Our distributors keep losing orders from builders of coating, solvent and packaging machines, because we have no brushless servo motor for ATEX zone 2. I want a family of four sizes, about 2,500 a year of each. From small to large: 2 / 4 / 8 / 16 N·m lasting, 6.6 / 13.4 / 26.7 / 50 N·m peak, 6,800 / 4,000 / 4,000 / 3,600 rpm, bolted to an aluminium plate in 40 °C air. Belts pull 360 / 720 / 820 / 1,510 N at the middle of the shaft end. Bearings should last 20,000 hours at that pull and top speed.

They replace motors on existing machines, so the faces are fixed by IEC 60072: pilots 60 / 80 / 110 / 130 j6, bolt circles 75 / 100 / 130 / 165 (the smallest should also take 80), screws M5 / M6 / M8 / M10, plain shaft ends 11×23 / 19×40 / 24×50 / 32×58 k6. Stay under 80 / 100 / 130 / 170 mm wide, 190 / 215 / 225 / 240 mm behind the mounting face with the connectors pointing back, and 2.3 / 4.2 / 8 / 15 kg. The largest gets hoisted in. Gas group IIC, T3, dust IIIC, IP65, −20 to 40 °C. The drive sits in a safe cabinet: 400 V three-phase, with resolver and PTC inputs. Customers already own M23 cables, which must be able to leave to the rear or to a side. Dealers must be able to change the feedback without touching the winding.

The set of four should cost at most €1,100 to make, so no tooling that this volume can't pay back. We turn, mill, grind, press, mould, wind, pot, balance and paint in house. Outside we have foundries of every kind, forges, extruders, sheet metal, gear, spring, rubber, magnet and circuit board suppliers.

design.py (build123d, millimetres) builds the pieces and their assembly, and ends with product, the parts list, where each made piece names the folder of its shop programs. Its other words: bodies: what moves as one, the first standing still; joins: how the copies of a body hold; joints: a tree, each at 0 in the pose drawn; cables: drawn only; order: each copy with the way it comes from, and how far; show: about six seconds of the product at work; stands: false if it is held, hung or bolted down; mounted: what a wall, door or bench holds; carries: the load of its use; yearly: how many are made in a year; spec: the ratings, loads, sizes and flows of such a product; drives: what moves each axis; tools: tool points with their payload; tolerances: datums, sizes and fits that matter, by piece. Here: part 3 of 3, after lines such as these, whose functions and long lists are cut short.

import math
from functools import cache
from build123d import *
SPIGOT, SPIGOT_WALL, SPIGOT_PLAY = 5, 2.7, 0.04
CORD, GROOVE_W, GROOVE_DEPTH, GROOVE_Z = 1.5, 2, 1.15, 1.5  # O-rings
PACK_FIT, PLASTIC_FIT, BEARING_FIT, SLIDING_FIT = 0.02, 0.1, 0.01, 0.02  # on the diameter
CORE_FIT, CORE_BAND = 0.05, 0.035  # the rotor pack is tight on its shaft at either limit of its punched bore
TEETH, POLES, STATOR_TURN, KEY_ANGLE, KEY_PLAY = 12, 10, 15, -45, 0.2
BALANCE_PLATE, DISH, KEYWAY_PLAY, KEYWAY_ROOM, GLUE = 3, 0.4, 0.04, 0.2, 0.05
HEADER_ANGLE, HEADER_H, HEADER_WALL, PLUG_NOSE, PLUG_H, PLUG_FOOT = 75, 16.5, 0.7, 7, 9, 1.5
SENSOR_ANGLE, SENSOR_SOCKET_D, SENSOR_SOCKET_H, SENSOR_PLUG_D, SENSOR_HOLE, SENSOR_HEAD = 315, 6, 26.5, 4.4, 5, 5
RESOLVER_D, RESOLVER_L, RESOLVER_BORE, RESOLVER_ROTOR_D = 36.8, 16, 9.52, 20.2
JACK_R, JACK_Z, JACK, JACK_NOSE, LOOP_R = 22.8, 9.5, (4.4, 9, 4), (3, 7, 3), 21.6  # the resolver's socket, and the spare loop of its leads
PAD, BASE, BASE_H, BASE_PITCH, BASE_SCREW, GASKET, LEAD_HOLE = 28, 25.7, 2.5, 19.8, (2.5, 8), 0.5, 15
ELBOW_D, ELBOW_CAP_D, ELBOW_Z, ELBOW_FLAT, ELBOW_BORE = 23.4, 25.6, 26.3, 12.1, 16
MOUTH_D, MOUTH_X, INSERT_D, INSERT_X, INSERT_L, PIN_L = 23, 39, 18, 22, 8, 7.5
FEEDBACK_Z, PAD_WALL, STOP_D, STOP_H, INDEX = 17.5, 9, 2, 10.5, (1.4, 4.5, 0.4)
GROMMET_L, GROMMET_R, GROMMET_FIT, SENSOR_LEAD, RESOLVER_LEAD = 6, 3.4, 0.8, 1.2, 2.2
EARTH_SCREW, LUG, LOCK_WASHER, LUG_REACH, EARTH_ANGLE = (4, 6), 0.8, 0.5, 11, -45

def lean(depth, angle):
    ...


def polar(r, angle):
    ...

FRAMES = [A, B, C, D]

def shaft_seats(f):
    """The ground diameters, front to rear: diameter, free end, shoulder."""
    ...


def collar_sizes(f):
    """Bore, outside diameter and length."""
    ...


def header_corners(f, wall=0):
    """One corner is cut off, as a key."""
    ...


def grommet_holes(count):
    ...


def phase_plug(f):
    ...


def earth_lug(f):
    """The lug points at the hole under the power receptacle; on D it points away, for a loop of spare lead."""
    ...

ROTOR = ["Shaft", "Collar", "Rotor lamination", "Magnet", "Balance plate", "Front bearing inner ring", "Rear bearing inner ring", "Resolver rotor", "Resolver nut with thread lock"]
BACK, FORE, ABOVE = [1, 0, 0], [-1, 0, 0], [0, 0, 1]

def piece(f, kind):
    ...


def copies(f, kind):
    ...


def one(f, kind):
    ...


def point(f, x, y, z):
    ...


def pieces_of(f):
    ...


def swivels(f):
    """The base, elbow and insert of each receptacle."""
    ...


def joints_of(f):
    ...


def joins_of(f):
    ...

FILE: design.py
def order_of(f):
    def put(names, way, travel):
        return {"put": names, "from": way, "travel": travel}

    def fit(way, travel, *kinds):
        return put([name for kind in kinds for name in copies(f, kind)], way, travel)

    def group(name, *steps):
        return {"group": f"{name} {f.name}", "steps": list(steps)}

    def pack(kind):
        """As it leaves the die, each sheet pressed on the one before."""
        first, *others = copies(f, kind)
        return group(f"{kind.split()[0].lower()} pack", {"put": [first]}, *[put([name], BACK, 2) for name in others])

    def receptacle(k):
        """It comes in one piece with its leads and their plugs, and its elbow is swung aside for each screw"""
        which, screws = ("Power", "Feedback")[k], copies(f, "Receptacle screw with thread lock")
        gasket, base, elbow = ([copies(f, f"Receptacle {kind}")[k]] for kind in ("gasket", "base", "elbow"))
        screws = screws[3:] if k else screws[:3] + copies(f, "Receptacle stop screw")
        return [fit(ABOVE, 15, f"{which} lead grommet"), put(gasket, ABOVE, 15), put(base, ABOVE, 15), put(screws, ABOVE, 30), put(elbow, ABOVE, 20), fit(BACK, 20, f"{which} insert")]

    formers, plates, locks, earth = (copies(f, kind) for kind in ("Coil former", "Balance plate", "Earth lock washer", "Earth screw"))
    along, through = math.ceil(f.shaft_end - f.plate_z) + 2, math.ceil(f.stack + 2 * f.former_h)
    steps = [
        group(
            "flange",
            {"put": copies(f, "Front flange")},
            fit(BACK, 25, "Front bearing inner ring", "Front bearing outer ring"),
            fit(BACK, 5, "Clamp plate"),
            fit(BACK, 15, "Clamp screw with thread lock"),
            fit(BACK, 35, "Flange O-ring"),
        ),
        pack("Rotor lamination"),
        group(  # the shaft itself stands in the press's nest, so no force passes a bearing's balls
            "rotor",
            {"put": copies(f, "Shaft")},
            put(plates[:1], BACK, along),
            put([f"@rotor pack {f.name}"], BACK, along),
            fit(BACK, along, "Magnet"),
            put(plates[1:], BACK, along),
            put([f"@flange {f.name}"], FORE, f.front_end + f.tip + 10),  # the shaft on its bare rear shoulder; a sleeve through the seal's seat pushes the inner ring
            fit(FORE, f.tip + 15, "Collar"),
            fit(BACK, 55, "Rear bearing inner ring", "Rear bearing outer ring"),  # the shaft turned over, on its output end
        ),
        put([f"@rotor {f.name}"], ABOVE, 5),
        fit(FORE, f.tip + 15, "Shaft seal"),
        pack("Stator lamination"),  # then ground outside as one, on a mandrel
        group(
            "stator",
            {"put": [f"@stator pack {f.name}"]},
            put(formers[:1], FORE, 8),
            put(formers[1:], BACK, 8),
            fit(BACK, 6, "Terminal pin"),
            fit(FORE, through, "Slot liner"),
            {"put": copies(f, "Coil"), "in_place": "wound"},
            fit(FORE, through, "Slot wedge"),
            fit(FORE, through, "Phase paper"),
            fit(BACK, 6, "Connection board"),
            fit(BACK, 6, "Phase header"),
            fit(BACK, 35, "Thermistor"),
        ),
        group(
            "body",
            {"put": copies(f, "Body")},
            put([f"@stator {f.name}"], BACK, f.body),  # the body is at 160 C
            fit([0, *polar(1, KEY_ANGLE)], 15, "Key screw with thread sealant"),
            {"put": copies(f, "Potting"), "in_place": "poured"},
            *(receptacle(0) + [fit(BACK, 30, "Phase plug")] if f.lifted else []),
        ),
        put([f"@body {f.name}"], BACK, math.ceil(f.shaft_end)),  # on a guide, over the magnetised rotor
        group(
            "rear",
            {"put": copies(f, "Rear housing")},
            fit(FORE, 20, "Body O-ring"),
            fit(BACK, 10, "Cover O-ring"),
            *([] if f.lifted else receptacle(0) + [fit(FORE, 50, "Phase plug")]),
            fit(FORE, 35, "Earth lug"),
            put(locks[:1], FORE, 35),
            put(earth[:1], FORE, 40),
            fit(FORE, 45, "Wave washer"),  # held in by grease
        ),
        put([f"@rear {f.name}"], BACK, 70),
        fit(BACK, f.tie_length + 15, "Tie screw"),  # with thread lock, as the cover screws
        fit(BACK, 25, "Resolver stator", "Resolver rotor"),
        fit(BACK, 10, "Resolver nut with thread lock"),
        fit(BACK, 25, "Resolver cleat"),
        fit(BACK, 30, "Cleat screw with thread lock"),
        fit(BACK, 15, "Resolver shield"),
        group("cover", {"put": copies(f, "Cover")}, *receptacle(1)),
        fit(BACK, 20, "Thermistor plug", "Resolver plug"),  # the cover waits beside the motor on the loop of their leads; the resolver is phased through its receptacle
        put([f"@cover {f.name}"], BACK, 30),
        fit(BACK, 45, "Cover screw"),
        fit(BACK, 5, "Earth washer"),
        put(locks[1:], BACK, 5),
        put(earth[1:], BACK, 10),
        fit(BACK, 5, "Rating plate"),
    ]
    return steps + [fit(ABOVE, 20, kind) for kind in ("Eye washer", "Lifting eye", "Filler sealing ring", "Filler plug") if f.lifted]


def cables_of(f):
    def cable(d, finish, *stations):
        return {"d": d, "finish": finish, "through": [[body[0] if body else "frame", point(f, *p), [way[2], way[0], way[1]]] for p, way, *body in stations]}

    def up_the_elbow(pad, hole, bend):
        (x, y, z), (dz, dx) = pad, hole
        level, elbow = y + GASKET + ELBOW_Z - dz, list(swivels(f))[pad != f.power_at]
        grommet = [((x + dx, y - depth, z + dz), up) for depth in (GROMMET_L, 0)]
        return grommet + [((x + dx, level - bend, z + dz), up, elbow), ((x + dx, level, z + dz + bend), back, elbow), ((x + dx, level, z + INSERT_X), back, elbow)]

    def bent(*corners):
        """The start and the end of each bend of a lead that runs from corner to corner."""
        points, stations = [Vector(c) for c in corners], []
        for before, corner, after in zip(points, points[1:], points[2:]):
            a, b = (corner - before).normalized(), (after - corner).normalized()
            reach = lean(bend, a.get_angle(b) / 2)
            stations += [(tuple(corner - a * reach), tuple(a)), (tuple(corner + b * reach), tuple(b))]
        return stations

    def power_lead(colour, start, way, hole, *corners):
        (dz, dx), low = hole, math.sqrt(f.room_r**2 - x * x) - (2.4 if hole == inner else 4.2) * d
        corners = start, start + way * (2 * d), *corners, (x + dx, low, z + dz / 2 + (3 if hole == inner else 2.4) * d), (x + dx, y - GROMMET_L - 1.5 * d, z + dz), (x + dx, y, z + dz)
        return cable(d, f"{colour} plastic", (tuple(start), tuple(way)), *bent(*corners), *up_the_elbow(f.power_at, hole, bend))

    def loop(r, z, *angles):
        """Clockwise round the resolver's shield."""
        return [((*polar(r, a), z), (*polar(1, a - 90), 0)) for a in angles]

    up, back, d = (0, 1, 0), (0, 0, 1), f.lead_d
    (x, y, z), feedback, bend = f.power_at, (*f.feedback_at, f.rear_end + FEEDBACK_Z), 3.1 * d
    inner, front, earth, rear = grommet_holes(4)
    plug = phase_plug(f) * Pos(Y=header_corners(f)[1][1])
    exits = [(plug * Pos(Z=PLUG_H * k / 6)).position for k in (1, 3, 5)]
    cables = [power_lead(colour, start, plug.y_axis.direction, hole) for colour, start, hole in zip(("brown", "black", "grey"), exits, (front, inner, rear))]
    lug = earth_lug(f) * Pos(LUG_REACH, 0, 1.8)
    spare = [(*polar(r, a), f.pot_end + high) for r, a, high in ((54, 230, 11), (36, 222, 3), (40, 165, 3)) if f.lifted]
    cables.append(power_lead("green", lug.position, lug.x_axis.direction, earth, *spare))
    (sensor, resolver), level = grommet_holes(2), f.resolver_z + JACK_Z + 1.5 * JACK[2]
    start = (*polar(f.plug_r, SENSOR_ANGLE), f.body_end + f.deck + SENSOR_HEAD), back
    turn = (*polar(f.plug_r, SENSOR_ANGLE - math.degrees(4.5 / f.plug_r)), level - 3), (*polar(1, SENSOR_ANGLE - 100), 0)
    cables.append(cable(SENSOR_LEAD, "blue plastic", start, turn, *loop(LOOP_R + 1, level - 3, -110, -160, -210, -265), *up_the_elbow(feedback, sensor, 8)))
    start = (JACK_R, -JACK[1] / 2, level), (0, -1, 0)
    leaves = math.degrees(math.acos((feedback[0] + resolver[1] - 8) / LOOP_R)) - 360
    cables.append(cable(RESOLVER_LEAD, "white plastic", start, *loop(LOOP_R, level, -60, -130, -200, leaves), *up_the_elbow(feedback, resolver, 8)))
    return cables

def tolerances_of(f):
    """Pilot and shaft end are drawn at the middle of their limits, so js6 on them is the j6 and the k6 of IEC 60072."""
    def fit(d, z, size, position=0.04, ra=1.6):
        return {"at": [round(d / 2, 3), 0, round(z, 2)], "size": size, "position": position, "ra": ra}

    def face(r, z, place):
        return {"at": [round(r, 2), 0, round(z, 2)], "place": place}

    def groove(d, root, way):
        return fit(d - 2 * GROOVE_DEPTH, root + way * (GROOVE_Z + GROOVE_W / 2), "h9", 0.1)

    def ground(name, size):
        d, end, shoulder = shaft_seats(f)[name]
        return fit(d, (end + shoulder) / 2, size, 0.015, 0.8)

    def held(kind, seat, *features):
        """Datums: the face that the piece seats on, and its first fit."""
        return {piece(f, kind): {"general": "ISO 2768-mK", "datums": [[round(seat[0], 2), 0, round(seat[1], 2)], features[0]["at"]], "features": list(features)}}

    rim, (collar_bore, collar_d, collar_l) = f.half - 2, collar_sizes(f)
    flange = [fit(f.pilot_mid, -1, "js6"), fit(f.front_d, f.front_z + 2, "JS7"), fit(f.front_seat_d - SPIGOT_PLAY, f.flange + 1, "h7"), fit(f.seal_d, f.seal_z + 2, "H8", 0.08)]
    flange += [groove(f.front_seat_d, f.flange, 1), face(rim, f.flange, 0.05), face(f.front_d / 2 - 1, f.front_z, 0.05)]
    body = [fit(f.front_seat_d, SPIGOT / 2, "H7"), fit(f.stator_d, f.body / 2, "JS7"), face(rim, f.body, 0.05)]
    rear = [fit(f.stator_d - SPIGOT_PLAY, -1, "h7"), fit(f.rear_d + SLIDING_FIT, f.rear_z + 2, "H7"), fit(RESOLVER_D + SLIDING_FIT, f.deck - 1, "H7"), fit(f.cover_seat_d - SPIGOT_PLAY, f.rear + 1, "h8", 0.1)]
    rear += [groove(f.stator_d, 0, -1), groove(f.cover_seat_d, f.rear, 1), face(f.rear_d / 2 - 1, f.wave_floor, 0.05), face(RESOLVER_D / 2 + 1.5, f.deck, 0.1)]
    shaft = [ground("front journal", "js5"), ground("rear journal", "js5"), ground("shaft end", "js6"), ground("rotor seat", "js6"), ground("resolver seat", "h6")]
    shaft += [face(f.neck_d / 2 - 0.5, f.body_end + f.rear_z, 0.05), face(RESOLVER_BORE / 2 + 0.4, f.resolver_z, 0.1)]
    cover = held("Cover", (f.cover_seat_d / 2 + 2, 0), fit(f.cover_seat_d, SPIGOT / 2, "H8", 0.1)) if f.cover_of == f.name else {}
    return (
        held("Front flange", (rim, 0), *flange)
        | held("Body", (rim, 0), *body)
        | held("Rear housing", (rim, 0), *rear)
        | held("Shaft", (f.shoulder_d / 2 - 0.5, f.front_end), *shaft)
        | held("Collar", (collar_d / 2 - 0.7, collar_l), fit(collar_bore, collar_l / 2, "JS6", 0.02, 0.8), fit(collar_d, collar_l / 2, "h8", 0.03, 0.4))
        | held("Balance plate", (f.dish_r, BALANCE_PLATE), fit(f.plate_bore, BALANCE_PLATE - 1, "JS7"))
        | held("Stator lamination", (f.shoe_x, 0), fit(f.stator_d + f.shrink_fit, f.sheet / 2, "js7"), fit(f.stator_bore, f.sheet / 2, "JS10", 0.1, 3.2))  # the rim is ground, the bore stays as punched
        | held("Rotor lamination", (f.core_bore / 2 + 0.5, 0), fit(f.core_bore, f.sheet / 2, [-CORE_BAND, CORE_BAND], 0.1, 3.2))
        | cover
    )


product = {
    "name": "EY brushless servo motors for ATEX zone 2, frames of 71, 89, 118 and 154 mm",
    "yearly": 2500,
    "pieces": {name: entry for f in FRAMES for name, entry in pieces_of(f).items()},
    "bodies": {"frame": [one(f, "Front flange") for f in FRAMES], **{f"rotor {f.name}": [name for kind in ROTOR for name in copies(f, kind)] for f in FRAMES}, **{name: list(parts[1:]) for f in FRAMES for name, parts in swivels(f).items()}},
    "joins": [join for f in FRAMES for join in joins_of(f)],
    "joints": [joint for f in FRAMES for joint in joints_of(f)],
    "drives": [{"joint": f"shaft {f.name}", "by": [one(f, "Coil"), one(f, "Magnet")], "rated": f.torque, "peak": f.peak, "speed": 6 * f.rpm} for f in FRAMES],
    "tools": [{"on": one(f, "Shaft"), "at": point(f, 0, 0, -f.tip / 2), "payload_kg": round(f.radial_load / 9.81)} for f in FRAMES],
    "carries": [{"on": copies(f, "Shaft"), "newtons": f.radial_load} for f in FRAMES],
    # Each motor hangs on a drive of its own in a cabinet outside the zone, which also holds the fuses, safe torque off and the overheating trip.
    # Phases: 400 V from the drive, 2.4, 2.8, 5.6 and 10 A lasting and four times that at peak; power insert, three leads, phase plug and header, connection board, terminal pins, twelve coils in star.
    # Earth: power insert, green lead, lug on the rear housing; a second screw on the cover takes the bonding lead.
    # Resolver: 7 V at 10 kHz, 50 mA from the drive's resolver input; feedback insert, white bundle of six leads, resolver plug.
    # Thermistors, one in each phase, in series: 2.5 V, 1 mA from the drive's PTC input; feedback insert, blue pair, plug through the rear housing's wall.
    "cables": [cable for f in FRAMES for cable in cables_of(f)],
    "order": [step for f in FRAMES for step in order_of(f)],
    "show": [
        {"move": {f"shaft {f.name}": 720 for f in FRAMES}, "seconds": 2.5, "steady": True},
        {"move": {f"shaft {f.name}": 630 for f in FRAMES}, "seconds": 0.75},
        {"move": {f"shaft {f.name}": 540 for f in FRAMES}, "seconds": 0.75},
        {"move": {f"shaft {f.name}": 0 for f in FRAMES}, "seconds": 2},
    ],
    "stands": False,  # each motor is bolted to its machine by its flange
    "mounted": [one(f, "Front flange") for f in FRAMES],
    "tolerances": {name: entry for f in FRAMES for name, entry in tolerances_of(f).items()},
    "spec": {
        "grams": sum(f.grams for f in FRAMES),
        "volts": 400,
        "ip": 65,
        "ambient": 40,
        "celsius": [-20, 40],
        "mates": [[one(f, kind), face] for f in FRAMES for kind, face in (("Front flange", f"PCD {f.bolt_circle}"), ("Shaft", f"M{f.tip_thread}"))],
        "loads": [{"joint": f"shaft {f.name}", "newton_metres": f.peak} for f in FRAMES],
    },
}
